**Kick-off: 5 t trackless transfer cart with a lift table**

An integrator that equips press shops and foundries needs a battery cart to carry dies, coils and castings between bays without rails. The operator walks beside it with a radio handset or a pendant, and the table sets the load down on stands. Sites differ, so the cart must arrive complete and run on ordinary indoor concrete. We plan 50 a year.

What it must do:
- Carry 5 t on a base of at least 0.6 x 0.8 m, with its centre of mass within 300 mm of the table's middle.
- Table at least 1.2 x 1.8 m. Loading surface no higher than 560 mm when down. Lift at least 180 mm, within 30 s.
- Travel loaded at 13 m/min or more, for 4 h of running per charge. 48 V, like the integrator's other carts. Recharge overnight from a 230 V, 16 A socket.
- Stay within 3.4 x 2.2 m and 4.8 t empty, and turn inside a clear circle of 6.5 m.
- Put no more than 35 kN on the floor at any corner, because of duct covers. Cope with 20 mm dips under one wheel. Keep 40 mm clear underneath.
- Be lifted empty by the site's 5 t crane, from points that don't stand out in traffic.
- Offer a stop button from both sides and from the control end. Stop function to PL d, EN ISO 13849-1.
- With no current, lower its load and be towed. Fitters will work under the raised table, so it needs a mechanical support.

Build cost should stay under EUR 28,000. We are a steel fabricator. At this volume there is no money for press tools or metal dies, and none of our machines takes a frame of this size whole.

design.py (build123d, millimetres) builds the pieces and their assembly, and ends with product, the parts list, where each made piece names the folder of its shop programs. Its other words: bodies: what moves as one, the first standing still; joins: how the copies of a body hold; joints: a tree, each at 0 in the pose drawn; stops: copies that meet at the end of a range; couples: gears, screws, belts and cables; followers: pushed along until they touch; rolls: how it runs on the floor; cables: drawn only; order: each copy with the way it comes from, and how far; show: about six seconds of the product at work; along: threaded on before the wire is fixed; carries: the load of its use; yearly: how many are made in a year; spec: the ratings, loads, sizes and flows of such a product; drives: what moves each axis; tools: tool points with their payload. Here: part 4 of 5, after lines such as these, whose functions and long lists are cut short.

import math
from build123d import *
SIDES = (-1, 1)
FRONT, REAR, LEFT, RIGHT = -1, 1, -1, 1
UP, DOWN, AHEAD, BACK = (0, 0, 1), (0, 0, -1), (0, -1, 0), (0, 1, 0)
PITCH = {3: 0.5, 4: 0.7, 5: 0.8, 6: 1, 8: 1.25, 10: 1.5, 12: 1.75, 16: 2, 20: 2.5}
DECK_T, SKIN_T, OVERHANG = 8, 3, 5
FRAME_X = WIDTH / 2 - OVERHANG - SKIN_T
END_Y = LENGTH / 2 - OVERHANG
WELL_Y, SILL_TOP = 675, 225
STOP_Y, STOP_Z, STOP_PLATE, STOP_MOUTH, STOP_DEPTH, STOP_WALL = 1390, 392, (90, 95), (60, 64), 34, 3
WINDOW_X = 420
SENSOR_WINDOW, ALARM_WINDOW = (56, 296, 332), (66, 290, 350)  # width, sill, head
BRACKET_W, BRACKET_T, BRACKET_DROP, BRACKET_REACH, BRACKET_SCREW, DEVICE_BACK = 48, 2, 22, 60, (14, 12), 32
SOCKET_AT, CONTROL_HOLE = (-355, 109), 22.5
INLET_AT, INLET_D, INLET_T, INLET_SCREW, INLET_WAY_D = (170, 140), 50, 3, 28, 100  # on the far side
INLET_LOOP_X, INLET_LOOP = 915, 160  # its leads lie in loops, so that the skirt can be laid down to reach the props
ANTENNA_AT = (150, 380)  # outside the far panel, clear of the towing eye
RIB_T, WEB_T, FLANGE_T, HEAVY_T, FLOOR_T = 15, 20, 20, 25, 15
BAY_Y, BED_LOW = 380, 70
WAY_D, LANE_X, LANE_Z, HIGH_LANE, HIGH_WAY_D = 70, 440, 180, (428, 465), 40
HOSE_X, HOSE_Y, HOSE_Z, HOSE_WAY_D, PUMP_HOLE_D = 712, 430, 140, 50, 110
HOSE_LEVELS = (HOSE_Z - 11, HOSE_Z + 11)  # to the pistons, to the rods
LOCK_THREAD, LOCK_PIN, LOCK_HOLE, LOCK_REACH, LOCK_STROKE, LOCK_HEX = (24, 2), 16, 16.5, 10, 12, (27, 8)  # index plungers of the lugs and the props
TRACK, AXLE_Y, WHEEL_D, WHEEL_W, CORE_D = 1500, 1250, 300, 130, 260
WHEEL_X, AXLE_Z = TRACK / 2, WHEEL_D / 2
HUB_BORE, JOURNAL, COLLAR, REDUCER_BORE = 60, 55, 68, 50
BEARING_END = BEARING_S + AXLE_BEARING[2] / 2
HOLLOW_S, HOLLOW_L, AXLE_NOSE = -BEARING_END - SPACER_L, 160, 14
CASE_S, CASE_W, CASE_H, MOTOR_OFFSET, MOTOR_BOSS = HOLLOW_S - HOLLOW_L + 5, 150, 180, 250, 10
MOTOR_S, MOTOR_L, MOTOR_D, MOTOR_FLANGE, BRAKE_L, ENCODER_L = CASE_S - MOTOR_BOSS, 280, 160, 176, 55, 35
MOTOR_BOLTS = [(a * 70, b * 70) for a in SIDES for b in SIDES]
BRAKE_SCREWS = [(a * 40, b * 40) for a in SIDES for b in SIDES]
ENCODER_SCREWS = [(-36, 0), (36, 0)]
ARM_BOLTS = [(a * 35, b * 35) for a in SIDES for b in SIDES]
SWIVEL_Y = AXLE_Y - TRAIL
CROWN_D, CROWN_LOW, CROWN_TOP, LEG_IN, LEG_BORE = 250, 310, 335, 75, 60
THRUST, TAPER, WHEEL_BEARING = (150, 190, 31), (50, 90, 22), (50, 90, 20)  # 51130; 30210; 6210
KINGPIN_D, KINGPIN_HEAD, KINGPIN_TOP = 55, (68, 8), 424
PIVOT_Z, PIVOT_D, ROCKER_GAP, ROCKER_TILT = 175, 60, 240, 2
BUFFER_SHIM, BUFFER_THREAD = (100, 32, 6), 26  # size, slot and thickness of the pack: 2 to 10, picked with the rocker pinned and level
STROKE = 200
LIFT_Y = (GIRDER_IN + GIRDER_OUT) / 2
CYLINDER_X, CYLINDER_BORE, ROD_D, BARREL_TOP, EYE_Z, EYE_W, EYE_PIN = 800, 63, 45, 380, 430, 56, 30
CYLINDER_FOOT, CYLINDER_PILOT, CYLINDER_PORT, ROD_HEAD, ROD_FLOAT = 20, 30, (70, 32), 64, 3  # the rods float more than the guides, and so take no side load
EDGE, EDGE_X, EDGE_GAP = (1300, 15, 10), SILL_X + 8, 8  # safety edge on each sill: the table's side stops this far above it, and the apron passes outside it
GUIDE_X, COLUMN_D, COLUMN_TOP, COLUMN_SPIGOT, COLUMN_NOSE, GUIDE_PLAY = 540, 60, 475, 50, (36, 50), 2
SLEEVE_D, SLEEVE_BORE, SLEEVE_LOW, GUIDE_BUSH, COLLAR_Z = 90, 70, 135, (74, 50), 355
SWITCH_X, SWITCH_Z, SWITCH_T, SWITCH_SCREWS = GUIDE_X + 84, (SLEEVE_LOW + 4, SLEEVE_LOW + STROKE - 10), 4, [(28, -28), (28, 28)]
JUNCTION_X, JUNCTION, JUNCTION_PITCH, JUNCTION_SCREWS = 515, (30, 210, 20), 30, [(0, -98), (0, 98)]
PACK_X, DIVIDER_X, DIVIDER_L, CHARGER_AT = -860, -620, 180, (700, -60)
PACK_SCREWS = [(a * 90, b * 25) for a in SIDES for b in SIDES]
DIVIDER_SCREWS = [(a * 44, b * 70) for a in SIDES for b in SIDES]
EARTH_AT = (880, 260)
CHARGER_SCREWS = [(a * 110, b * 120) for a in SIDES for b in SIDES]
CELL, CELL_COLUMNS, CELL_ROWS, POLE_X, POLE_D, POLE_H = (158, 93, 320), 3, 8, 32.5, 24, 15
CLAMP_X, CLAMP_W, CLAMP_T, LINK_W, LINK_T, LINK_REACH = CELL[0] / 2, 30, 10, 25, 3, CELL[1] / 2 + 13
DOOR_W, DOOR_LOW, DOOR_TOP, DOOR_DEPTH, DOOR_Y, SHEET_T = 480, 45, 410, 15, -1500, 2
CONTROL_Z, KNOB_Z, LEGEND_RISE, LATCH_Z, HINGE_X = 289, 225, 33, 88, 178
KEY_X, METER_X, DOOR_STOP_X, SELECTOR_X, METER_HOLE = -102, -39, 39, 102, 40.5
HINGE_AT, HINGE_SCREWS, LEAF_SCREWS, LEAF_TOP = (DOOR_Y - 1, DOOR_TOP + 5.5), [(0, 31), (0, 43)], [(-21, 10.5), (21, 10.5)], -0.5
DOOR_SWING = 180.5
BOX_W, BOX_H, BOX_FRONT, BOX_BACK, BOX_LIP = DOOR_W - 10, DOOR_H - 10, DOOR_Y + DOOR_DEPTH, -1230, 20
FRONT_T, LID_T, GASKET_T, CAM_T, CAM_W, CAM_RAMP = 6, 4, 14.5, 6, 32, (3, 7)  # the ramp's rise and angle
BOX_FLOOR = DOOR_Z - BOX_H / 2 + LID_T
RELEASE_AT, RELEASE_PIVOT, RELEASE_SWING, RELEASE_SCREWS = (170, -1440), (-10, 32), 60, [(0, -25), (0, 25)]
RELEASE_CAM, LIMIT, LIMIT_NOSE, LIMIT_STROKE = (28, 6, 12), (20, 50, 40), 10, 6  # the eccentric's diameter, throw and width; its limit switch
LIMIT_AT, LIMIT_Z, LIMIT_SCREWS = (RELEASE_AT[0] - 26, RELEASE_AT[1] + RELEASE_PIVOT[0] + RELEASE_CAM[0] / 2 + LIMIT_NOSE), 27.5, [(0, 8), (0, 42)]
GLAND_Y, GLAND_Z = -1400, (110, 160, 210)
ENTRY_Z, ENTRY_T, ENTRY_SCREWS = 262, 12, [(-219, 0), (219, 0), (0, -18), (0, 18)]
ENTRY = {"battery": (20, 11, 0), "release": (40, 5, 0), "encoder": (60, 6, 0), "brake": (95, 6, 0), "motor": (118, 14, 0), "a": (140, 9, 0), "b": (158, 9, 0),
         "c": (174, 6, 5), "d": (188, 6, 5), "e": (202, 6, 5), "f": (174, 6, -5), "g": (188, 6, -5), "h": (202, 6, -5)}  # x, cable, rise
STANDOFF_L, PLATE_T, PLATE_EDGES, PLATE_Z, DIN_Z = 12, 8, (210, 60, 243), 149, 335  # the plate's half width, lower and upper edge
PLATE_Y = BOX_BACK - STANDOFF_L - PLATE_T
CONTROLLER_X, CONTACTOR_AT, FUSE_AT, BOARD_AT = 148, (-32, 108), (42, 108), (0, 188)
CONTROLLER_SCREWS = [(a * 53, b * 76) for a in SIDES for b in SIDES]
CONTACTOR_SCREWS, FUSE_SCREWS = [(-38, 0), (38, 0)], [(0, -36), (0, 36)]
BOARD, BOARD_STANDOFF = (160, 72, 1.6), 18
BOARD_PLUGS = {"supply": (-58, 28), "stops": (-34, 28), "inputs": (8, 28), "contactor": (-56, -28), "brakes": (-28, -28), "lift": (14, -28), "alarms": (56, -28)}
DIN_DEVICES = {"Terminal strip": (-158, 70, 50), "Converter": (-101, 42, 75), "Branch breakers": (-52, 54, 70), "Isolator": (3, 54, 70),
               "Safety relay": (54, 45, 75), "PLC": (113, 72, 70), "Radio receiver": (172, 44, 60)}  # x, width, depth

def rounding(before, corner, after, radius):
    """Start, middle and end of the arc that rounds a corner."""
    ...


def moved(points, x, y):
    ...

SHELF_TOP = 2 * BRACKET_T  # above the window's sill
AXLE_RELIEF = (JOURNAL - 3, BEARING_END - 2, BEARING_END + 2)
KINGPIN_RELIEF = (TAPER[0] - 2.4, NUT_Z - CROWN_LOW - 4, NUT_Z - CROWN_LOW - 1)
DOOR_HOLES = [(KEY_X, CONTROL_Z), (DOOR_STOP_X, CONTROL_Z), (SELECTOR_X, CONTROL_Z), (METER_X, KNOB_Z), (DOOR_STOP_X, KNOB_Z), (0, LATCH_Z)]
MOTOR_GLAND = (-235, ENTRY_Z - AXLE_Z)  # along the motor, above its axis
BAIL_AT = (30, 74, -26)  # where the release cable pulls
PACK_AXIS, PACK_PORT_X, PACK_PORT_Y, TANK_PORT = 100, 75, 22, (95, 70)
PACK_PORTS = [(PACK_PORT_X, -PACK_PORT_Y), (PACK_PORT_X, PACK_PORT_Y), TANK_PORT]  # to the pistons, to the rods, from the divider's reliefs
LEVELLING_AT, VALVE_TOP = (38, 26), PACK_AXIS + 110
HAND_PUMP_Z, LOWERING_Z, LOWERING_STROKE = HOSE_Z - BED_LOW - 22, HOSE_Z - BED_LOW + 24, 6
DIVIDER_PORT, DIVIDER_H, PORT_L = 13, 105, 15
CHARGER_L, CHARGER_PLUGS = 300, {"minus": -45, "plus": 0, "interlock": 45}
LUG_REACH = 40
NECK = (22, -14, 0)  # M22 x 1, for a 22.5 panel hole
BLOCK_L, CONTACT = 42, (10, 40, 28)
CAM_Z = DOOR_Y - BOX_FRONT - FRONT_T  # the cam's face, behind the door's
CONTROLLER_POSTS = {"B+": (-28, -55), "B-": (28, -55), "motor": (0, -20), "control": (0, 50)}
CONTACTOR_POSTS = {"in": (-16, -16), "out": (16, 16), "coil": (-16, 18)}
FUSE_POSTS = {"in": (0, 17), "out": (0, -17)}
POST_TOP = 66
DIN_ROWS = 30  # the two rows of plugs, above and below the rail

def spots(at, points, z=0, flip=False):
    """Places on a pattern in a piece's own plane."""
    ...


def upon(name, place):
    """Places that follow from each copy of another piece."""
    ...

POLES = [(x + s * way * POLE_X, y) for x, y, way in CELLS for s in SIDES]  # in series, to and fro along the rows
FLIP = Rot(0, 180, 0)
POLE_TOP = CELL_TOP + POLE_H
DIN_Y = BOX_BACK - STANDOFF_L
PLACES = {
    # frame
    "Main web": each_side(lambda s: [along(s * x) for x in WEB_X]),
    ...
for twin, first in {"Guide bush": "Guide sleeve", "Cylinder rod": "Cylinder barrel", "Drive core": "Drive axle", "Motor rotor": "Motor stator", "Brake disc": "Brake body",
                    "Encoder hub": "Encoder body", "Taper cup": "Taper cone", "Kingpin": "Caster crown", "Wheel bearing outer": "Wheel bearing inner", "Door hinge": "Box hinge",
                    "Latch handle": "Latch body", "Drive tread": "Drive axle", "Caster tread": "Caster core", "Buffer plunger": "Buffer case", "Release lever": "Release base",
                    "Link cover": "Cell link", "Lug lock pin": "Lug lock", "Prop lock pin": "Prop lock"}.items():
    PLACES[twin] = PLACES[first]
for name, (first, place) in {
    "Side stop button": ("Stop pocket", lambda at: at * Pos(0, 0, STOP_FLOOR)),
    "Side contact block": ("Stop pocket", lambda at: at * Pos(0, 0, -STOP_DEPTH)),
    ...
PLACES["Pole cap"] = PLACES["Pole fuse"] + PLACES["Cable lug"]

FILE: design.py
PLACES["Bracket screw"] = [entry for name in ("Sensor bracket", "Alarm bracket") for entry in upon(name, lambda at: spots(at, [(s * BRACKET_SCREW[0], -BRACKET_SCREW[1]) for s in SIDES], BRACKET_T))]
PLACES["Bracket nut"] = upon("Bracket screw", lambda at: at * Pos(0, 0, -BRACKET_T - SKIN_T) * FLIP)
PLACES["Device screw"] = [entry for name in ("Obstacle sensor", "Alarm") for entry in upon(name, lambda at: spots(at, [(s * BRACKET_SCREW[0], 0) for s in SIDES], -BRACKET_T, True))]
PLACES["Floor bolt"] = [entry for name, points in (("Power pack", PACK_SCREWS), ("Flow divider", DIVIDER_SCREWS), ("Charger", CHARGER_SCREWS)) for entry in upon(name, lambda at: spots(at, points, 6))]
PLACES["Unit screw"] = [entry for name, points in (("Motor controller", CONTROLLER_SCREWS), ("Contactor", CONTACTOR_SCREWS), ("Fuse holder", FUSE_SCREWS)) for entry in upon(name, lambda at: spots(at, points, 6))]


def placed(name, piece):
    return [at * piece for tag, at in PLACES[name]]


# ---------------------------------------------------------------- cables and hoses

def run(d, finish, *points, on_door=0, bend=3.2):
    """A cable through corner points, bent at `bend` diameters; the first `on_door` of its points move with the door."""
    at = [Vector(*p) for p in points]
    stations = [(at[0], at[1] - at[0])]
    for before, corner, after in zip(at, at[1:], at[2:]):
        if (corner - before).get_angle(after - corner) > 0.5:
            start, _, end = rounding(before, corner, after, bend * d)
            stations += [(start, corner - before), (end, after - corner)]
    stations.append((at[-1], at[-1] - at[-2]))
    stations = [b for a, b in zip([None] + stations, stations) if a is None or (b[0] - a[0]).length > 0.5]
    return {"d": d, "finish": finish, "through": [["door" if k < on_door else "frame", [round(v, 1) for v in p], [round(v, 3) for v in way.normalized()]] for k, (p, way) in enumerate(stations)]}


def post(at, local):
    return at[0] + local[0], PLATE_Y - POST_TOP, at[1] + local[1]


def controller(s, name):
    return post((s * CONTROLLER_X, PLATE_Z), CONTROLLER_POSTS[name])


def plug(device, x, row):
    middle, width, depth = DIN_DEVICES[device]
    return middle + x, DIN_Y - depth, DIN_Z + row * DIN_ROWS


def board(name):
    """The mouth of a header on the relay board, 12 above it."""
    x, z = BOARD_PLUGS[name]
    return BOARD_AT[0] + x, PLATE_Y + PLATE_T - BOARD_STANDOFF - BOARD[2] - 12, BOARD_AT[1] + z


def patch(a, b, ahead):
    """From one terminal in the box to another, on a plane this far ahead of the mounting plate."""
    return [a, (a[0], PLATE_Y - ahead, a[2]), (b[0], PLATE_Y - ahead, b[2]), b]


def leave(terminal, s, hole, ahead):
    """From a terminal out through the entry plate."""
    x, d, rise = ENTRY[hole]
    return patch(terminal, (s * x, BOX_BACK, ENTRY_Z + rise), ahead)


def lane(terminal, s, hole, ahead):
    """Out of the box, across over the motor, and down into the grommets beside the beam."""
    (out, d, rise), k = ENTRY[hole], "edcbahgf".index(hole) % 5
    y, x, z = BOX_BACK + 45 + 12 * k, s * (LANE_X + 22 - 11 * k), ENTRY_Z + rise
    return [*leave(terminal, s, hole, ahead), (s * out, y, z), (x, y, z), (x, -900, z), (x, -800, LANE_Z + rise)]


def onward(points, y, *rest):
    """Stays in its lane as far as y."""
    return [*points, (points[-1][0], y, points[-1][2]), *rest]


def over_rocker(points, x, drop=0):
    """Up through the rear outrigger, over the rocker, and down under the rib behind it."""
    high = HIGH_LANE[1] - drop
    return onward(points, 800, (x, 890, high), (x, 1270, high), (x, 1320, STOP_Z - drop))


def by_gland(terminal, s, z, *rest):
    x, y, high = terminal
    return [terminal, (x, GLAND_Y, high), (x, GLAND_Y, z), (s * BOX_W / 2, GLAND_Y, z), *rest]


def device_plug(e, s):
    sill = (SENSOR_WINDOW if s == e else ALARM_WINDOW)[1]
    return s * WINDOW_X, e * (END_Y - DEVICE_BACK - 32), sill + SHELF_TOP + 14


def stop_plug(s, e):
    return s * (FRAME_X + SKIN_T - STOP_DEPTH - BLOCK_L), e * STOP_Y, STOP_Z


def inlet_loop(z, way, x):
    y = INLET_AT[0]
    return [(FRAME_X + SKIN_T - 50, y, z), (INLET_LOOP_X, y, z), (INLET_LOOP_X, y + way * INLET_LOOP, z), (x, y + way * INLET_LOOP, z)]


def junction(s, port):
    """Ports count from the box's middle."""
    return s * JUNCTION_X, port * JUNCTION_PITCH, BED_LOW + JUNCTION[2] + 12


def to_junction(points, s, port):
    """Stays in its lane as far as the port, and comes down on it."""
    x, y, z = junction(s, port)
    return onward(points, y, (x, y, points[-1][2]), (x, y, z))


def switch_lead(s, e, upper):
    """Round the guide column, and through the bed web's grommet under the other cables."""
    z, x, y, low = SWITCH_Z[upper], s * (SWITCH_X + 58), e * (616 - 14 * upper), LANE_Z - 17
    drop = [(x, y, low)] * upper
    return to_junction([(s * (SWITCH_X + 30), e * LIFT_Y, z), (x, e * LIFT_Y, z), (x, y, z), *drop, (s * (LANE_X - 6 + 12 * upper), y, low)], s, e * (1.5 + upper))


def battery_lead(terminal, s, x, *rest):
    inward = [(s * 20, -1120, ENTRY_Z), (s * 8, -900, ENTRY_Z), (s * 8, -800, LANE_Z), (s * 8, -620 - 14 * (s < 0), LANE_Z)]
    return [*leave(terminal, s, "battery", 122), *inward, (x, -520, LANE_Z), (x, -405, LANE_Z), (x, -405, LUG_Z), *rest]


PLUS, MINUS, POWER, SIGNAL, SAFETY, HOSE = "red rubber", "black rubber", "#d86a1c rubber", "grey rubber", "#d8b420 rubber", "black rubber"
LUG_Z, MOTOR_Y, SLANT = POLE_TOP + LINK_T / 2 + 4, MOTOR_OFFSET - AXLE_Y, LUG_REACH * math.sqrt(0.5)
STRIP, BREAKERS, GUARD = "Terminal strip", "Branch breakers", "Safety relay"
RELAY_Z, FAR_POLE = BED_LOW + PACK_AXIS + 82, POLES[-1]
EDGE_FACE, EDGE_Z = EDGE_X - EDGE[1] / 2, SILL_TOP + EDGE[2] / 2
LIMIT_PLUG = (LIMIT_AT[0], LIMIT_AT[1] + LIMIT[1] + 12, BOX_FLOOR + LIMIT[2] / 2)
PORT_X, PORT_Y, OUTLET_Y, HOSE_LOOP = CYLINDER_X - CYLINDER_PORT[0], LIFT_Y - CYLINDER_PORT[1], DIVIDER_L / 2 + PORT_L, (-700, 280)

CABLES = [
    # 48 V
    run(11, PLUS, *battery_lead(plug("Isolator", 12, 1), RIGHT, POLES[0][0], (POLES[0][0], POLES[0][1] - LUG_REACH, LUG_Z))),
    run(11, MINUS, *battery_lead(plug("Isolator", -18, 1), LEFT, FAR_POLE[0] - 60, (FAR_POLE[0] - 60, FAR_POLE[1] - 60, LUG_Z), (FAR_POLE[0] - SLANT, FAR_POLE[1] - SLANT, LUG_Z))),
    run(11, PLUS, *patch(plug("Isolator", 8, -1), post(FUSE_AT, FUSE_POSTS["in"]), 108)),
    run(11, MINUS, *patch(plug("Isolator", -18, -1), controller(LEFT, "B-"), 124)),
    run(11, PLUS, *patch(post(FUSE_AT, FUSE_POSTS["out"]), post(CONTACTOR_AT, CONTACTOR_POSTS["in"]), 104)),
    *[run(9, PLUS, *patch(post(CONTACTOR_AT, CONTACTOR_POSTS["out"]), controller(s, "B+"), 116)) for s in SIDES],
    run(9, MINUS, *patch(controller(LEFT, "B-"), (60, 0, 170), 134)[:3], *patch((60, 0, 170), controller(RIGHT, "B-"), 134)[2:]),  # over the towing lever's switch
    *[run(9, colour, *onward(lane(controller(LEFT, name), LEFT, hole, 100), y, (-600, y, RELAY_Z), (PACK_X + x, y, RELAY_Z), (PACK_X + x, -204, RELAY_Z)))
      for colour, name, hole, x, y in ((PLUS, "B+", "a", 14, -310), (MINUS, "B-", "b", -14, -330))],
    run(9, PLUS, *patch(plug("Isolator", 19, -1), plug(BREAKERS, -16, -1), 140)),
    run(5, PLUS, *patch(plug(BREAKERS, 0, 1), plug("Converter", 12, 1), 94)),
    run(5, MINUS, *patch(controller(LEFT, "B-"), plug("Converter", -12, 1), 144)),
    run(4, PLUS, *patch(plug(BREAKERS, 16, 1), plug(STRIP, 30, 1), 108)),
    # charger: plus, minus and drive interlock
    *[run(d, colour, *onward(lane(terminal, RIGHT, hole, 134), y, (CHARGER_AT[0] + CHARGER_PLUGS[name], y, INLET_AT[1]),
                             (CHARGER_AT[0] + CHARGER_PLUGS[name], CHARGER_AT[1] - CHARGER_L / 2 - 18, INLET_AT[1])))
      for name, d, colour, terminal, hole, y in (("plus", 9, PLUS, plug(BREAKERS, -16, 1), "a", -300), ("minus", 9, MINUS, controller(RIGHT, "B-"), "b", -280),
                                                 ("interlock", 6, SAFETY, plug(STRIP, 6, -1), "g", -325))],
    # 230 V
    run(9, SIGNAL, *inlet_loop(INLET_AT[1], 1, CHARGER_AT[0]), (CHARGER_AT[0], CHARGER_AT[1] + CHARGER_L / 2 + 18, INLET_AT[1])),
    run(4, "#7fa82a rubber", *inlet_loop(INLET_AT[1] - 16, -1, EARTH_AT[0]), *[(EARTH_AT[0], y, BED_LOW + 5.5) for y in (INLET_AT[0] - INLET_LOOP, EARTH_AT[1] - LUG_REACH)]),
    # 24 V and signals inside the box
    *[run(5, SIGNAL, *patch(a, b, 94)) for a, b in (
        (plug("Converter", -10, -1), board("supply")), (plug("Converter", 2, -1), plug("PLC", -30, -1)), (plug("Converter", 14, -1), plug(STRIP, 28, -1)),
        (plug(STRIP, 23, 1), plug("PLC", -30, 1)), (plug("PLC", 20, 1), plug("Radio receiver", 0, 1)), (plug("PLC", -22, -1), board("inputs")), (plug(GUARD, 0, 1), plug("PLC", -20, 1)),
        (board("contactor"), post(CONTACTOR_AT, CONTACTOR_POSTS["coil"])), (plug("PLC", -14, -1), controller(LEFT, "control")), (plug("PLC", 30, -1), controller(RIGHT, "control")))],
    *[run(5, SAFETY, *patch(a, b, 101)) for a, b in (
        (plug(STRIP, 20, -1), plug(GUARD, -15, -1)), (plug(STRIP, 13, -1), plug("Radio receiver", -12, -1)), (plug(GUARD, -8, -1), board("stops")),
        (plug(GUARD, -1, -1), post(CONTACTOR_AT, CONTACTOR_POSTS["coil"])))],
    # antenna
    run(5, MINUS, *over_rocker(lane(plug("Radio receiver", 12, -1), LEFT, "h", 116), -HIGH_LANE[0], 8), (-HIGH_LANE[0], 1375, ANTENNA_AT[1]), (-ANTENNA_AT[0], 1375, ANTENNA_AT[1]), (-ANTENNA_AT[0], END_Y - 12, ANTENNA_AT[1])),
    # lift
    run(6, SIGNAL, *onward(lane(board("lift"), LEFT, "c", 90), 0, (-560, 0, RELAY_Z + 8), (PACK_X + 18, 0, RELAY_Z + 8))),
    run(4, SIGNAL, (PACK_X, -18, RELAY_Z + 8), (PACK_X, -130, RELAY_Z + 8)),
    *[run(6, SIGNAL, *to_junction(lane(plug("PLC", x, -1), s, hole, 100), s, -0.5)) for s, hole, x in ((LEFT, "g", 15), (RIGHT, "h", 22))],
    *[run(5, SIGNAL, *switch_lead(s, e, upper)) for s in SIDES for e in SIDES for upper in (0, 1)],
    run(5, SIGNAL, junction(LEFT, 0.5), (*junction(LEFT, 0.5)[:2], 310), *[(PACK_X + LEVELLING_AT[0], LEVELLING_AT[1], z) for z in (310, BED_LOW + VALVE_TOP)]),
    # the towing lever's switch
    run(5, SAFETY, *patch(LIMIT_PLUG, (0, 0, LIMIT_PLUG[2]), 88)[:3], *patch(LIMIT_PLUG, plug(STRIP, -22, -1), 88)[2:]),
    # hoses from the pack to the divider
    *[run(12, HOSE, *[(x, y, z) for x, z in ((PACK_X + out, HOSE_Z), (HOSE_LOOP[0], HOSE_Z), HOSE_LOOP, (DIVIDER_X, HOSE_LOOP[1]), (DIVIDER_X, BED_LOW + DIVIDER_H + PORT_L))]) for out, y in PACK_PORTS],
    # pendant
    run(8, SAFETY, *by_gland(plug(STRIP, -6, -1), LEFT, GLAND_Z[0], (SOCKET_AT[0], GLAND_Y, GLAND_Z[0]), (SOCKET_AT[0], 24 - END_Y, SOCKET_AT[1]))),
]
for s in SIDES:
    front_end = plug(STRIP, 1, -1) if s == LEFT else board("alarms")
    rear_end = plug("PLC", 8, -1) if s == RIGHT else board("alarms")
    near, far = device_plug(FRONT, s), device_plug(REAR, s)
    bail_y, bail_z = MOTOR_Y - BAIL_AT[0], AXLE_Z + BAIL_AT[1]
    CABLES += [
        run(14, POWER, *leave(controller(s, "motor"), s, "motor", 114), (s * ENTRY["motor"][0], MOTOR_Y, ENTRY_Z), (s * (WHEEL_X + MOTOR_S + MOTOR_GLAND[0]), MOTOR_Y, ENTRY_Z)),
        run(6, SIGNAL, *leave(board("brakes"), s, "brake", 82), (s * ENTRY["brake"][0], MOTOR_Y, ENTRY_Z), (s * ENTRY["brake"][0], MOTOR_Y, AXLE_Z + 77)),
        run(6, SIGNAL, *leave(plug("PLC", 3 * s - 3, -1), s, "encoder", 102), (s * ENTRY["encoder"][0], MOTOR_Y, ENTRY_Z), (s * ENTRY["encoder"][0], MOTOR_Y, AXLE_Z + 42)),
        # Bowden cable from the release lever to the brake's bail
        run(5, MINUS, *leave((RELEASE_AT[0] + 9 * s, RELEASE_AT[1] + 36, BOX_FLOOR + 20), s, "release", 96), (s * ENTRY["release"][0], bail_y - 90, ENTRY_Z),
            (s * ENTRY["release"][0], bail_y, bail_z), (s * (WHEEL_X + MOTOR_S - MOTOR_L + BAIL_AT[2]), bail_y, bail_z), bend=7.5),
        run(6, SAFETY, *by_gland(plug(STRIP, 3 * s - 16, -1), s, GLAND_Z[1], (s * 480, GLAND_Y, GLAND_Z[1]), (s * 480, -STOP_Y, STOP_Z), stop_plug(s, FRONT))),
        run(6, SIGNAL, *by_gland(front_end, s, GLAND_Z[2], (near[0], GLAND_Y, GLAND_Z[2]), (near[0], GLAND_Y, near[2]), near)),
        run(6, SAFETY, *over_rocker(lane(plug(STRIP, 3 * s - 28, -1), s, "e", 128), s * (HIGH_LANE[0] + 7)), (s * (HIGH_LANE[0] + 7), STOP_Y, STOP_Z), stop_plug(s, REAR)),
        run(6, SIGNAL, *over_rocker(lane(rear_end, s, "d", 108), far[0]), (far[0], 1355, STOP_Z), (far[0], 1385, far[2]), far),
        run(5, SAFETY, *onward(lane(plug(GUARD, 4 * s + 11, -1), s, "f", 112), -355, (s * 900, -355, EDGE_Z), (s * EDGE_FACE, -355, EDGE_Z))),
        # hoses from the divider to both sides of the near and the far cylinder at one end
        *[run(10, HOSE, *[(x, s * y, z) for x, y in way]) for z in HOSE_LEVELS for way in (
            ((DIVIDER_X - DIVIDER_PORT, OUTLET_Y), (DIVIDER_X - DIVIDER_PORT, 170), (-PORT_X, 300), (-PORT_X, PORT_Y)),
            ((DIVIDER_X + DIVIDER_PORT, OUTLET_Y), (DIVIDER_X + DIVIDER_PORT, 190), (17 - HOSE_X, 310), (17 - HOSE_X, HOSE_Y), (PORT_X, HOSE_Y), (PORT_X, PORT_Y)))]]
for k, (x, z, deep) in enumerate([(*at, SHEET_T + BLOCK_L) for at in DOOR_HOLES[:5]] + [(METER_X, CONTROL_Z, 36)]):
    end = plug(STRIP, 9 * k - 30, 1)  # each lead hangs in a loop, which the opening door takes up
    start = [(x, DOOR_Y + 66, z - CONTACT[1] / 2)] if x == SELECTOR_X else [(x, DOOR_Y + deep, z), (x, DOOR_Y + 66, z)]
    d = {KEY_X: 5, SELECTOR_X: 6}.get(x, 4)  # six, ten, or up to four cores
    CABLES.append(run(d, SIGNAL, *start, (x, DOOR_Y + 66, 90), (end[0], DOOR_Y + 88, 90), (end[0], DOOR_Y + 88, end[2]), end, on_door=1))


# ---------------------------------------------------------------- pieces

S235, S355, DC01, C45, CRMO, BRONZE = "mild steel S235", "structural steel S355", "steel DC01", "steel C45", "alloy steel 42CrMo4", "phosphor bronze"
YELLOW, GREY, BOX_GREY, RED, BLUE, GEAR_BLUE = "#f8c400 paint", "#26282a paint", "#3d3f41 paint", "#9c2a1e paint", "#2b4a6e paint", "#46627e paint"
BLACKENED, TREAD = "blackened steel", "#b98a4e rubber"
POLYURETHANE = "cast polyurethane, NDI polyester, 93 Shore A"  # it is cured on the core like a rubber, and no other compound carries these wheel loads
REDUCER = "parallel-shaft helical gearbox 94:1, 1500 N m, hollow shaft 50"
MOTOR = "DC traction motor 48 V 1.75 kW 1500 rpm, IP44"
BRAKE = "spring-applied brake 16 N m, 24 V 30 W, with hand release"
ENCODER = "hollow-shaft encoder 1024 lines, 24 V, with clamp ring"
CYLINDER = "hydraulic cylinder 63/45 x 205, double-acting, with a leak-free, vented over-centre valve on its port, set to 100 bar, pilot ratio 4.5:1"
PACK = ("hydraulic power pack 48 V 2 kW, 8 l/min, 6 l tank, with sealed 24 V start relay, 24 V reversing valve, reliefs of 62 bar up and 35 bar down, "
        "24 V levelling valve that shuts both off, 120 bar main relief, lowering brake valve (opens at 25 bar of pilot, regulated to 7.5 l/min), "
        "25 cm3 hand pump and manual lowering valve")
DIVIDER = "four-section gear flow divider, 4 x 2 l/min, with a 100 bar re-phasing relief and a make-up check from each section to its tank port, and a gallery for the rod sides"
LOCK = "spring index plunger M24 x 2 with knob, hardened pin 16, stroke 12"
LIMIT_SWITCH = "safety limit switch 24 V 3 A with plunger, two positively opened NC contacts, open at 1.5 of its 6 mm"
BUFFER = "disc-spring buffer 90 x 150, preloaded to 20 kN, 24 kN at its 12 mm stroke"
RELEASE = "over-centre brake release lever for two Bowden cables, with switch cam"
STOP_HEAD, CONTACTS = "emergency stop head 40 mm, for a 22 mm hole", "two-pole contact block 24 V 6 A with 22 mm ring nut"
LATCH, HINGE = "quarter-turn cam latch with wing handle", "steel torque hinge 60 wide, 6 N m"


def made(folder, material, finish, **more):
    return {"folder": folder, "material": material, "finish": finish, **more}


def bought(what, finish, material=None, **more):
    return {"bought": what, "finish": finish, **({"material": material} if material else {}), **more}


def thread(male, d, pitch, start, end, x=0, y=0):
    return {"male": male, "d": d, "pitch": pitch, "from": [x, y, start], "to": [x, y, end]}


def tapped(d, points, start, end):
    return [thread(False, d, PITCH[d], start, end, x, y) for x, y in points]


RING_THREAD = [thread(False, NECK[0], 1, 0, NECK[1])]
SHELF_THREADS = tapped(4, [(s * BRACKET_SCREW[0], 0) for s in SIDES], 0, 8)

PIECES = {
    "Main web": made("main_web", S355, GREY),
    "Top flange": made("top_flange", S355, GREY),
    "Bottom flange": made("bottom_flange", S355, GREY),
    "Front flange": made("front_flange", S355, GREY),
    "Rear flange": made("rear_flange", S355, GREY),
    "Beam knee": made("beam_knee", S355, GREY),
    "Rear knee": made("rear_knee", S355, GREY),
    "Beam rib": made("beam_rib", S355, GREY),
    "Beam end rib": made("beam_end_rib", S355, GREY),
    "Rear end rib": made("rear_end_rib", S355, GREY),
    "Bulkhead": made("bulkhead", S355, YELLOW),
    "Sill": made("sill", S355, YELLOW),
    "Outer back": made("outer_back", S355, GREY),
    "Middle back": made("middle_back", S355, GREY),
    "Outer flange": made("outer_flange", S355, GREY),
    "Middle flange": made("middle_flange", S355, GREY),
    "Bed plate": made("bed_plate", S355, GREY),
    "Bed web": made("bed_web", S355, GREY),
    "Pump floor": made("pump_floor", S235, GREY),
    "Charger floor": made("charger_floor", S235, GREY),
    "Axle bearer": made("axle_bearer", S355, GREY),
    "Axle tie": made("axle_tie", S355, GREY),
    "Wheel pad": made("wheel_pad", S355, GREY),
    "Torque rib": made("torque_rib", S355, GREY),
    "Outrigger": made("outrigger", S355, GREY),
    "Lug guide": made("lug_guide", S355, GREY),
    "Rear lug guide": made("rear_lug_guide", S355, GREY),
    "Lifting lug": made("lifting_lug", S355, "#5c5e58 paint"),
    "Lifting pocket": made("lifting_pocket", S235, "black paint"),
    "Hanger": made("hanger", S355, GREY),
    "Cross rib": made("cross_rib", S235, GREY),
    "Outer rib": made("outer_rib", S235, GREY),
    "Table stop": made("table_stop", S235, GREY),
    "Rocker stop": made("stop_block", S235, GREY),
    "End beam": made("end_beam", S235, YELLOW),
    "Towing eye": made("towing_eye", S355, YELLOW),
    "Corner post": made("corner_post", S235, YELLOW),
    "Bulkhead post": made("bulkhead_post", S235, GREY),
    "Front top rail": made("front_top_rail", S235, GREY),
    "Rear top rail": made("rear_top_rail", S235, GREY),
    "Bottom rail": made("bottom_rail", S235, GREY),
    "Panel rail": made("panel_rail", S235, GREY),
    "Door post": made("door_post", S235, GREY),
    "End deck": made("end_deck", S235, YELLOW),
    "Front skirt": made("front_skirt", S235, YELLOW),
    "Rear skirt": made("rear_skirt", S235, YELLOW),
    "Lower skirt": made("lower_skirt", S235, YELLOW),
    "Inlet skirt": made("inlet_skirt", S235, YELLOW),
    "Apron": made("apron", S235, YELLOW),
    "Sensor panel": made("sensor_panel", S235, YELLOW),
    "Alarm panel": made("alarm_panel", S235, YELLOW),
    "Far panel": made("far_panel", S235, YELLOW),
    "Stop pocket": made("stop_pocket", "PA12", "#1c62a8 plastic"),
    "Sensor bracket": made("window_bracket", DC01, "#d8dadc paint"),
    "Alarm bracket": made("window_bracket", DC01, "#3f9ad8 paint"),
    "Table deck": made("table_deck", S235, YELLOW),
    "Table side": made("table_side", S355, YELLOW),
    "Table girder": made("table_girder", S355, YELLOW),
    "Table rib": made("table_rib", S355, YELLOW),
    "Table slat": made("table_slat", S355, YELLOW),
    "Rod lug": made("rod_lug", S355, YELLOW),
    "Sleeve collar": made("sleeve_collar", S355, YELLOW),
    "Table flange": made("table_flange", S355, YELLOW),
    "Thrust block": made("thrust_block", S355, YELLOW),
    "Guide sleeve": made("guide_sleeve", S355, YELLOW),
    "Guide bush": made("guide_bush", BRONZE, "bronze"),
    "Guide column": made("guide_column", C45, "chrome"),
    "Column foot": made("column_foot", C45, BLACKENED),
    "Column washer": made("end_washer", S355, "zinc steel"),

    "Lift pin": made("lift_pin", CRMO, BLACKENED),
    "Prop": made("prop", S355, RED),
    "Prop bracket": made("prop_bracket", S355, GREY),
    "Prop shaft": made("prop_shaft", C45, BLACKENED),
    "Switch bracket": made("switch_bracket", S235, "zinc steel"),
    "Drive axle": made("drive_axle", CRMO, "steel", threads=[thread(True, JOURNAL, 2, BEARING_END + AXLE_NOSE, AXLE_RELIEF[2])]),
    "Drive core": made("drive_core", "cast steel", RED),
    "Drive tread": made("drive_tread", "rubber", TREAD, grade=POLYURETHANE),
    "Axle spacer": made("axle_spacer", C45, "steel"),
    "Axle washer": made("end_washer", S355, "zinc steel"),
    "Bearing housing": made("bearing_housing", "ductile iron", BLUE),
    "Seal cover": made("seal_cover", C45, BLACKENED),
    "Blind cover": made("blind_cover", C45, BLACKENED),
    "Torque arm": made("torque_arm", S355, GREY),
    "Rocker cheek": made("rocker_cheek", S355, RED),
    "Caster pad": made("caster_pad", S355, RED),
    "Rocker web": made("rocker_web", S355, RED),
    "Buffer seat": made("buffer_seat", S355, RED),
    "Rocker tube": made("rocker_tube", S355, RED),
    "Rocker bush": made("rocker_bush", BRONZE, "bronze"),
    "Rocker pin": made("rocker_pin", CRMO, BLACKENED),
    "Keeper plate": made("keeper_plate", S235, "zinc steel"),
    "Swivel head": made("swivel_head", C45, BLACKENED),
    "Caster crown": made("caster_crown", S355, BLUE),
    "Caster leg": made("caster_leg", S355, BLUE),
    "Kingpin": made("kingpin", CRMO, "steel", threads=[thread(True, TAPER[0], 1.5, KINGPIN_TOP - CROWN_LOW, KINGPIN_RELIEF[2])]),
    "Caster core": made("caster_core", "cast steel", RED),
    "Caster tread": made("caster_tread", "rubber", TREAD, grade=POLYURETHANE),
    "Caster axle": made("caster_axle", CRMO, BLACKENED),
    "Inner spacer": made("inner_spacer", C45, "steel"),
    "Middle spacer": made("middle_spacer", C45, BLACKENED),
    "Outer spacer": made("outer_spacer", C45, BLACKENED),
    "Caster washer": made("end_washer", S355, "zinc steel"),
    "Battery tray": made("battery_tray", S235, "black paint"),
    "Side packer": made("side_packer", "rubber", "black rubber"),
    "End packer": made("end_packer", "rubber", "black rubber"),
    "Clamp bar": made("clamp_bar", "phenolic laminate", "#7a4a26 plastic"),
    "Cell link": made("cell_link", "copper", "copper"),
    "Box shell": made("box_shell", DC01, BOX_GREY),
    "Box bottom": made("box_bottom", S235, BOX_GREY),
    "Box top": made("box_top", S235, BOX_GREY),
    "Box front": made("box_front", S235, BOX_GREY),
    "Box ear": made("box_ear", S235, BOX_GREY),
    "Door": made("door", DC01, BOX_GREY),
    "Latch cam": made("latch_cam", C45, BLACKENED),
    "Mounting plate": made("mounting_plate", "aluminium 6061-T6", "aluminium"),
    "Relay board": made("relay_board", "FR4", "green plastic"),
    "Skirt screw": {"bought": "ISO7380 M6x10", "finish": "zinc steel"},
    "Apron screw": {"bought": "ISO7380 M6x12", "finish": "zinc steel"},
    "Pocket screw": {"bought": "ISO7380 M4x12", "finish": "zinc steel"},
    "Inlet screw": {"bought": "ISO7380 M4x12", "finish": "zinc steel"},
    "Bracket screw": {"bought": "ISO7380 M4x12", "finish": "zinc steel"},
    "Leaf screw": {"bought": "ISO7380 M4x12", "finish": "zinc steel"},
    "Device screw": {"bought": "ISO7380 M4x8", "finish": "zinc steel"},
    "Entry screw": {"bought": "ISO7380 M4x20", "finish": "zinc steel"},
    "Hinge screw": {"bought": "ISO7380 M4x16", "finish": "zinc steel"},
    "Junction screw": {"bought": "ISO7380 M4x16", "finish": "zinc steel"},
    "Release switch screw": {"bought": "ISO7380 M4x12", "finish": "zinc steel"},
    "Pocket nut": {"bought": "ISO10511 M4"},
    "Inlet nut": {"bought": "ISO10511 M4"},
    "Bracket nut": {"bought": "ISO10511 M4"},
    "Entry nut": {"bought": "ISO10511 M4"},
    "Leaf nut": {"bought": "ISO10511 M4"},
    "Board screw": {"bought": "ISO7380 M3x6", "finish": "zinc steel"},
    "Rail screw": {"bought": "ISO7380 M6x10", "finish": "zinc steel"},
    "Cam screw": {"bought": "ISO7380 M6x10", "finish": "zinc steel"},
    "Release screw": {"bought": "ISO7380 M6x12", "finish": "zinc steel"},
    "Plate screw": {"bought": "ISO7380 M6x16", "finish": "zinc steel"},
    "Unit screw": {"bought": "ISO7380 M6x16", "finish": "zinc steel"},
    "Column bolt": {"bought": "ISO4017 M16x40"},
    "Axle bolt": {"bought": "ISO4017 M16x40"},
    "Caster bolt": {"bought": "ISO4017 M16x40"},
    "Eye bolt": {"bought": "ISO4017 M16x40"},
    "Buffer bolt": {"bought": "ISO4017 M16x50"},
    "Rest bolt": {"bought": "ISO4017 M20x60"},
    "Rest nut": {"bought": "ISO4032 M20"},
    "Housing bolt": {"bought": "ISO4017 M16x50"},
    "Head bolt": {"bought": "ISO4017 M16x50"},
    "Cylinder bolt": {"bought": "ISO4017 M12x40"},
    "Foot bolt": {"bought": "ISO4017 M12x45"},
    "Prop bolt": {"bought": "ISO4017 M10x20"},
    "Arm bolt": {"bought": "ISO4017 M12x35"},
    "Tray bolt": {"bought": "ISO4017 M12x25"},
    "Keeper bolt": {"bought": "ISO4017 M10x25"},
    "Box bolt": {"bought": "ISO4017 M10x25"},
    "Cover bolt": {"bought": "ISO4017 M8x25"},
    "Switch bracket bolt": {"bought": "ISO4017 M8x25"},
    "Clamp bolt": {"bought": "ISO4017 M6x20"},
    "Pole bolt": {"bought": "ISO4017 M8x16"},
    "Floor bolt": {"bought": "ISO4017 M8x16"},
    "Earth bolt": {"bought": "ISO4017 M8x16"},
    "Lug screw": {"bought": "ISO4762 M10x16"},
    "Motor screw": {"bought": "ISO4762 M10x30"},
    "Brake screw": {"bought": "ISO4762 M6x65"},
    "Encoder screw": {"bought": "ISO4762 M4x10"},
    "Housing washer": {"bought": "ISO7089 M16"},
    "Head washer": {"bought": "ISO7089 M16"},
    "Clamp washer": {"bought": "ISO7089 M6"},
    "Housing dowel": {"bought": "ISO2338 10x30"},
    "Switch nut": {"bought": "ISO4035 M12x1"},
    "Back standoff": {"bought": "STANDOFF M6x12"},
    "Board standoff": {"bought": "STANDOFF M3x18"},
    "Lock washer": bought("wedge-lock washer M16", "zinc steel"),
    "Locating ring": bought("shim ring DIN 988 80 x 100 x 1", "steel"),
    "Rocker shim": bought("support washer DIN 988 S 60 x 75 x 3", "steel"),
    "Foot washer": bought("hardened clamping washer DIN 6340 M12, 35 x 5", BLACKENED),
    "Prop washer": bought("large washer ISO 7093 M10, 300 HV", "zinc steel"),
    "Buffer shim": bought("pack of slotted machine shims 100 x 100, leaves of 0.1 to 3 mm", "steel", "stainless steel 304"),
    "Lug lock": bought(LOCK, BLACKENED, grams=80, threads=[thread(True, *LOCK_THREAD, 0, 1 - HEAVY_T)]),
    "Lug lock pin": bought(LOCK, BLACKENED, grams=65),
    "Prop lock": bought(LOCK, BLACKENED, grams=80, threads=[thread(True, *LOCK_THREAD, 0, 1 - HEAVY_T)]),
    "Prop lock pin": bought(LOCK, BLACKENED, grams=65),
    "Door gasket": bought("self-adhesive hollow EPDM sponge door seal 12 x 14.5, joined to a frame", "black rubber", "foam"),
    "Link cover": bought("clip-on insulating cover for a 25 mm cell link", "black plastic", "PP"),
    "Pole cap": bought("clip-on insulating cap for a battery's end pole", "black plastic", "PP"),
    "Buffer case": bought(BUFFER, "zinc steel", grams=4600, threads=tapped(16, [(0, 0)], 0, BUFFER_THREAD)),
    "Buffer plunger": bought(BUFFER, BLACKENED, grams=380),
    "Release base": bought(RELEASE, "zinc steel", grams=450, threads=tapped(6, RELEASE_SCREWS, 0, 12)),
    "Release lever": bought(RELEASE, "red plastic", grams=220),
    "Release switch": bought(LIMIT_SWITCH, "red plastic", grams=80, threads=tapped(4, LIMIT_SCREWS, 0, 10)),
    "Release plunger": bought(LIMIT_SWITCH, "steel", grams=10),
    "Safety edge": bought("self-adhesive pressure-sensitive safety edge 15 x 10 x 1300, 8k2", "#e8b800 rubber", "rubber EPDM", grams=220),
    "Pole fuse": bought("battery terminal fuse 150 A 58 V, with M8 eye", "red plastic", grams=60),
    "Hose grommet": bought("open grommet for a 70 mm hole", "black rubber", "rubber EPDM"),
    "Beam grommet": bought("open grommet for a 50 mm hole", "black rubber", "rubber EPDM"),
    "Lug grommet": bought("open grommet for a 40 mm hole", "black rubber", "rubber EPDM"),
    "Gland": bought("cable gland M16 x 1.5, IP68", "black plastic", "PA6", threads=[thread(True, 16, 1.5, 0, -8)]),
    "Gland nut": bought("gland locknut M16 x 1.5", "black plastic", "PA6", threads=[thread(False, 16, 1.5, 0, 5)]),
    "Antenna nut": bought("panel nut M16 x 1.5", "zinc steel", threads=[thread(False, 16, 1.5, 0, 5)]),
    "Grommet": bought("open grommet for a 70 mm hole", "black rubber", "rubber EPDM"),
    "Middle grommet": bought("open grommet for a 70 mm hole", "black rubber", "rubber EPDM"),
    "Earth lug": bought("earth lug M8", "copper", "copper"),
    "Hub key": bought("parallel key DIN 6885 A 18 x 11 x 100", "steel"),
    "Reducer key": bought("parallel key DIN 6885 A 14 x 9 x 125", "steel"),
    "Axle locknut": bought("self-locking shaft nut KM11 M55 x 2", "steel", threads=[thread(False, JOURNAL, 2, 0, 11)]),
    "Kingpin locknut": bought("self-locking shaft nut KM10 M50 x 1.5", "steel", threads=[thread(False, TAPER[0], 1.5, 0, 11)]),
    "Axle bearing inner": bought("spherical roller bearing 22211 E", "steel", grams=400),
    "Axle bearing outer": bought("spherical roller bearing 22211 E", "steel", grams=440),
    "Wheel bearing inner": bought("ball bearing 6210-2RS C3", "steel", grams=210),
    "Wheel bearing outer": bought("ball bearing 6210-2RS C3", "steel", grams=250),
    "Taper cone": bought("tapered roller bearing 30210", "steel", grams=330),
    "Taper cup": bought("tapered roller bearing 30210", "steel", grams=210),
    "Thrust shaft washer": bought("thrust ball bearing 51130", "steel", grams=1400),
    "Thrust housing washer": bought("thrust ball bearing 51130", "steel", grams=800),
    "Housing seal": bought("radial shaft seal DIN 3760 68 x 90 x 10", "black rubber", "rubber NBR"),
    "Cover seal": bought("radial shaft seal DIN 3760 68 x 90 x 10", "black rubber", "rubber NBR"),
    "V ring": bought("V-ring seal for a 215 mm shaft", "black rubber", "rubber NBR"),
    "Dust cap": bought("sealing end cap 90 x 10", "black rubber", "rubber NBR"),
    "Housing nipple": bought("grease nipple DIN 71412 A M6", "zinc steel", threads=[thread(True, 6, 1, 0, -6)]),
    "Rocker nipple": bought("grease nipple DIN 71412 A M6", "zinc steel", threads=[thread(True, 6, 1, 0, -6)]),
    "Sleeve nipple": bought("grease nipple DIN 71412 A M6", "zinc steel", threads=[thread(True, 6, 1, 0, -6)]),
    "Swivel nipple": bought("grease nipple DIN 71412 A M6", "zinc steel", threads=[thread(True, 6, 1, 0, -6)]),
    "Reducer case": bought(REDUCER, GEAR_BLUE, "cast iron", grams=30000, threads=tapped(10, moved(MOTOR_BOLTS, MOTOR_OFFSET, 0), -MOTOR_BOSS, 22 - MOTOR_BOSS) + tapped(12, moved(ARM_BOLTS, MOTOR_OFFSET, 0), CASE_W, CASE_W - 24)),
    "Reducer output": bought(REDUCER, "steel", grams=7500),
    "Reducer slow shaft": bought(REDUCER, "steel", grams=3000),
    "Reducer fast shaft": bought(REDUCER, "steel", grams=2400),
    "Reducer input": bought(REDUCER, "steel", grams=650),
    "Motor stator": bought(MOTOR, "black paint", grams=19000, threads=tapped(6, BRAKE_SCREWS, -MOTOR_L, 14 - MOTOR_L)),
    "Motor rotor": bought(MOTOR, "steel", grams=11000),
    "Brake body": bought(BRAKE, "zinc steel", grams=3600, threads=tapped(4, ENCODER_SCREWS, -BRAKE_L, 10 - BRAKE_L)),
    "Brake disc": bought(BRAKE, "steel", grams=350),
    "Encoder body": bought(ENCODER, "aluminium", grams=220),
    "Encoder hub": bought(ENCODER, "steel", grams=50),
    "Arm bush": bought("bonded bush with steel sleeves, 16 x 40 x 21", "zinc steel", grams=70),
    "Cylinder barrel": bought(CYLINDER, "black paint", grams=7400),
    "Cylinder rod": bought(CYLINDER, "chrome", grams=4600),
    "Power pack": bought(PACK, "black paint", grams=26000),
    "Lowering knob": bought(PACK, "red plastic", grams=30),
    "Flow divider": bought(DIVIDER, "aluminium", grams=7000),
    "Junction box": bought("passive sensor and valve junction box 24 V 2 A, five M12 ports and a trunk plug, IP67", "black plastic", "PA6", grams=170),
    "Proximity switch": bought("inductive proximity switch M12 x 1, 8 mm range, 24 V PNP", "nickel", grams=35, threads=[thread(True, 12, 1, -36, 22)]),
    "Charger": bought("automatic battery charger 230 V to 48 V 35 A, with fuse and two-pole drive interlock", "aluminium", grams=8500),
    "Mains inlet": bought("flush panel inlet 230 V 16 A with earth and cover, IP54", "#1c62a8 plastic", "PA6", grams=140),
    "Cell": bought("sealed lead traction cell 2 V 250 Ah, M8 poles", "#3d7a45 plastic", "PP", grams=15500, threads=tapped(8, [(-POLE_X, 0), (POLE_X, 0)], CELL[2] + POLE_H, CELL[2])),
    "Cable lug": bought("tube cable lug 25 mm2 M8", "copper", "copper"),
    "Side stop button": bought(STOP_HEAD, "red plastic", "PA6", grams=40, threads=[thread(True, NECK[0], 1, 0, NECK[1])]),
    "Door stop button": bought(STOP_HEAD, "red plastic", "PA6", grams=40, threads=[thread(True, NECK[0], 1, 0, NECK[1])]),
    "Side contact block": bought(CONTACTS, "black plastic", "PA6", grams=35, threads=RING_THREAD),
    "Door contact block": bought(CONTACTS, "black plastic", "PA6", grams=35, threads=RING_THREAD),
    "Key contact block": bought("three-pole contact block 24 V 6 A with 22 mm ring nut: two shut at on and reset, one at reset only", "black plastic", "PA6", grams=45, threads=RING_THREAD),
    "Selector contact block": bought("five-pole contact block 24 V 6 A with 22 mm ring nut: 3 NO and 2 NC in two tiers", "black plastic", "PA6", grams=65, threads=RING_THREAD),
    "Potentiometer": bought("potentiometer 5 k with 22 mm ring nut", "black plastic", "PA6", grams=35, threads=RING_THREAD),
    "Key switch": bought("key switch head 22 mm, off, on and sprung reset, with two keys", "chrome", grams=70, threads=[thread(True, NECK[0], 1, 0, NECK[1])]),
    "Selector": bought("selector head 22 mm, pendant or radio", "#8a8d90 plastic", "PA6", grams=30, threads=[thread(True, NECK[0], 1, 0, NECK[1])]),
    "Speed knob": bought("potentiometer knob 22 mm", "black plastic", "PA6", grams=20, threads=[thread(True, NECK[0], 1, 0, NECK[1])]),
    "Charge meter": bought("battery charge meter 48 V, round, 40 mm", "black plastic", "ABS", grams=60, threads=[thread(True, 40, 1.5, 0, -14)]),
    "Meter nut": bought("ring nut M40 x 1.5", "black plastic", "PA6", threads=[thread(False, 40, 1.5, 0, 7)]),
    "Pendant socket": bought("round 12-pole pendant socket 22 mm, keyed, 24 V 5 A", "chrome", grams=45, threads=[thread(True, NECK[0], 1, 0, NECK[1])]),
    "Socket nut": bought("panel nut M22 x 1", "zinc steel", threads=[thread(False, 22, 1, 0, 4)]),
    "Latch nut": bought("panel nut M22 x 1", "zinc steel", threads=[thread(False, 22, 1, 0, 4)]),
    "Socket legend": bought("self-adhesive legend plate 38 x 11", "black plastic", "ABS"),
    "Door legend": bought("self-adhesive legend plate 38 x 11", "black plastic", "ABS"),
    "Towing legend": bought("self-adhesive plate 120 x 40: tow at 15 m/min at most, with a rigid bar", "black plastic", "ABS"),
    "Latch body": bought(LATCH, "chrome", grams=35, threads=[thread(True, NECK[0], 1, 0, NECK[1])]),
    "Latch handle": bought(LATCH, "chrome", grams=50, threads=[thread(False, 6, 1, CAM_Z - CAM_T + 0.2, CAM_Z - CAM_T + 12.2)]),
    "Box hinge": bought(HINGE, BOX_GREY, "mild steel S235"),
    "Door hinge": bought(HINGE, BOX_GREY, "mild steel S235"),
    "Obstacle sensor": bought("diffuse photoelectric obstacle sensor 0.3 to 3 m, 24 V, IP66", "#30191a plastic", "ABS", grams=90, threads=SHELF_THREADS),
    "Alarm": bought("flashing LED beacon with sounder 24 V 3 W", "#c01820 plastic", "PC", grams=80, threads=SHELF_THREADS),
    "Antenna": bought("low-profile antenna 433 MHz, M16 panel mount", "black plastic", "ABS", grams=60, threads=[thread(True, 16, 1.5, 0, -12)]),
    "Entry plate": bought("cable entry plate with 26 gripping membranes, IP54", "black plastic", "PA6"),
    "Motor controller": bought("DC traction motor controller 48 V 150 A peak, CAN", "#20262c plastic", grams=1500),
    "Contactor": bought("main contactor 48 V 200 A, coil 24 V, with mirror contact", "black plastic", grams=640),
    "Fuse holder": bought("fuse holder with 125 A strip fuse", "#c9c4b4 plastic", grams=160),
    "DIN rail": bought("DIN rail EN 60715 35 x 7.5", "zinc steel"),
    "Terminal strip": bought("clip-on DIN rail terminal strip, three tiers, 42 poles", "#9aa0a4 plastic", "PA6", grams=250),
    "Converter": bought("clip-on DIN rail DC converter 48 V to 24 V 10 A, fused", "aluminium", grams=650),
    "Branch breakers": bought("clip-on DIN rail DC circuit breakers 60 V: 50 A, 10 A and 2 A", "white plastic", "PA6", grams=360),
    "Safety relay": bought("clip-on DIN rail safety relay 24 V 6 A, PL d: two-channel stop circuit with monitored reset and feedback, and a circuit for 8k2 edges", "#d8b420 plastic", "PA6", grams=320),
    "Isolator": bought("clip-on DIN rail two-pole DC isolator 125 A", "white plastic", "PA6", grams=380),
    "PLC": bought("clip-on DIN rail PLC 24 V, 32 inputs, 2 analogue, 8 outputs of 1 A, 2 counters, CAN", "#4d5a66 plastic", "ABS", grams=450),
    "Radio receiver": bought("clip-on DIN rail radio receiver 24 V, 8 channels and two-pole stop relay", "#e06a20 plastic", "ABS", grams=260),
    "Test weight": bought("steel test weight", "#4b4736 paint", "mild steel S235", prop=True),
    "Thick test weight": bought("steel test weight, thick", "#4f4d3a paint", "mild steel S235", prop=True),
    "Sling chain": bought("sling chain 8 mm", "blackened steel", "mild steel S235", prop=True),
}


# ---------------------------------------------------------------- bodies, joins and order

def tagged(names):
    """(side and end, copy, place) of every copy of these pieces."""
    return [(tag, f"{name}-{k + 1}", at) for name in names.split(", ") for k, (tag, at) in enumerate(PLACES[name])]


def alike(a, b):
    return all(u == v or 0 in (u, v) for u, v in zip(a, b))


def copies(names, side=0, end=0):
    return [copy for tag, copy, at in tagged(names) if alike(tag, (side, end))]


def joined(how, a, b):
    """Joins the copies that share a side and an end."""
    a, b = [tagged(x) if isinstance(x, str) else x for x in (a, b)]
    return [[one, other, how] for s, one, _ in a for t, other, _ in b if alike(s, t)]


def paired(how, a, b):
    """Joins each copy to the nearest of the others."""
    return [[one, min(tagged(b), key=lambda other: (other[2].position - at.position).length)[1], how] for _, one, at in tagged(a)]


def put(names, way, travel):
    return {"put": copies(names) if isinstance(names, str) else names, "from": list(way), "travel": travel}


def along_axis(names, travel, side=0, end=0, way=1):
    """Steps for pieces that come in along their own z, one for each direction."""
    ways = {}
    for tag, copy, at in tagged(names):
        if alike(tag, (side, end)):
            ways.setdefault(tuple(round(way * v) for v in Plane(at).z_dir), []).append(copy)
    return [put(some, direction, travel) for direction, some in ways.items()]


def from_sides(names, travel, way=1):
    return [put(copies(name, s), (way * s, 0, 0), travel) for name in names.split(", ") for s in SIDES if copies(name, s)]


def from_ends(names, travel, way=1):
    return [put(copies(name, 0, e), (0, way * e, 0), travel) for name in names.split(", ") for e in SIDES if copies(name, 0, e)]


def group(name, steps, way, travel):
    return [{"group": name, "steps": steps}, put(["@" + name], way, travel)]


HAND, END = {LEFT: "left", RIGHT: "right"}, {FRONT: "front", REAR: "rear"}
INNER_WEBS, OUTER_WEBS = tagged("Main web")[::2], tagged("Main web")[1::2]
WEIGHTS = copies("Test weight, Thick test weight, Sling chain")

BODIES = {
    "frame": ["Main web-1"],
    "table": copies("Table deck, Table side, Table girder, Table rib, Table slat, Rod lug, Sleeve collar, Table flange, Thrust block, Guide sleeve, Guide bush, Sleeve nipple, Cylinder rod, Lift pin, Apron, Apron screw") + WEIGHTS,
    "rocker": copies("Rocker cheek, Caster pad, Rocker web, Rocker tube, Rocker bush, Rocker nipple, Buffer seat, Buffer shim, Buffer case, Buffer bolt, "
                     "Swivel head, Swivel nipple, V ring, Thrust housing washer, Taper cup, Dust cap, Head washer, Head bolt"),
    "door": copies("Door, Door gasket, Door hinge, Leaf screw, Leaf nut, Key switch, Charge meter, Meter nut, Door stop button, Selector, Speed knob, "
                   "Key contact block, Door contact block, Selector contact block, Potentiometer, Door legend, Latch body, Latch nut"),
    "latch": copies("Latch handle, Latch cam, Cam screw"),
    "release lever": copies("Release lever"),
    "release plunger": copies("Release plunger"),
    "lowering knob": copies("Lowering knob"),
}
JOINTS = [
    {"name": "lift", "type": "slide", "on": "frame", "moves": "table", "at": [GUIDE_X, LIFT_Y, SLEEVE_LOW + GUIDE_BUSH[1] / 2], "axis": UP, "range": [0, STROKE]},
    {"name": "rocker", "type": "hinge", "on": "frame", "moves": "rocker", "at": [0, SWIVEL_Y, PIVOT_Z], "axis": BACK, "range": [-ROCKER_TILT, ROCKER_TILT], "holds_by": "load"},  # it is the floor under the casters that sets it
    {"name": "latch", "type": "hinge", "on": "door", "moves": "latch", "at": [0, DOOR_Y, LATCH_Z], "axis": AHEAD, "range": [0, 90], "holds_by": ["Latch cam-1", "Box front-1"]},
    {"name": "door", "type": "hinge", "on": "frame", "moves": "door", "at": [0, *HINGE_AT], "axis": [-1, 0, 0], "range": [0, DOOR_SWING], "after": {"latch": 90},
     "holds_by": ["Box hinge-1", "Door hinge-1"]},  # 12 N m of friction against 6.8 of weight when level
    {"name": "brake release", "type": "hinge", "on": "frame", "moves": "release lever", "at": [RELEASE_AT[0], RELEASE_AT[1] + RELEASE_PIVOT[0], BOX_FLOOR + RELEASE_PIVOT[1]], "axis": [1, 0, 0],
     "range": [0, RELEASE_SWING], "after": {"latch": 90, "door": DOOR_SWING}, "holds_by": ["Release base-1", "Release lever-1"]},  # for towing; its switch then holds the stop chain open
    {"name": "release switch", "type": "slide", "on": "frame", "moves": "release plunger", "at": [*LIMIT_AT, BOX_FLOOR + LIMIT_Z], "axis": BACK, "range": [0, LIMIT_STROKE],
     "holds_by": ["Release switch-1", "Release plunger-1"]},
    {"name": "manual lowering", "type": "slide", "on": "frame", "moves": "lowering knob", "at": [PACK_X - 83, 0, BED_LOW + LOWERING_Z], "axis": [1, 0, 0], "range": [0, LOWERING_STROKE],
     "holds_by": ["Power pack-1", "Lowering knob-1"]},
]
STOPS = [{"joint": "lift", "at": 0, "between": ["Table girder-1", "Rest bolt-1"]},
         {"joint": "lift", "at": STROKE, "between": ["Cylinder rod-1", "Cylinder barrel-1"]},
         {"joint": "door", "at": DOOR_SWING, "between": ["Door legend-1", "End deck-1"]},
         {"joint": "rocker", "at": ROCKER_TILT, "between": ["Rocker cheek-1", "Rocker stop-1"]},
         {"joint": "rocker", "at": -ROCKER_TILT, "between": ["Rocker cheek-1", "Rocker stop-3"]},
         *[{"joint": "brake release", "at": at, "between": ["Release lever-1", "Release base-1"]} for at in (0, RELEASE_SWING)],
         *[{"joint": "release switch", "at": at, "between": ["Release plunger-1", "Release switch-1"]} for at in (0, LIMIT_STROKE)],
         *[{"joint": "manual lowering", "at": at, "between": ["Lowering knob-1", "Power pack-1"]} for at in (0, LOWERING_STROKE)]]
# All four cylinders together: the relief's 62 bar less 10 for the divider, on 12469 mm2, less the seals' friction; their own valves hold them
DRIVES = [{"joint": "lift", "by": ["Cylinder barrel-1", "Cylinder rod-1"], "rated": 62000, "peak": 62000, "speed": 10, "brake": True}]
FOLLOWERS = [{"joint": "release switch", "between": ["Release plunger-1", "Release lever-1"], "toward": -1}]
COUPLES, ROLLING = [], []
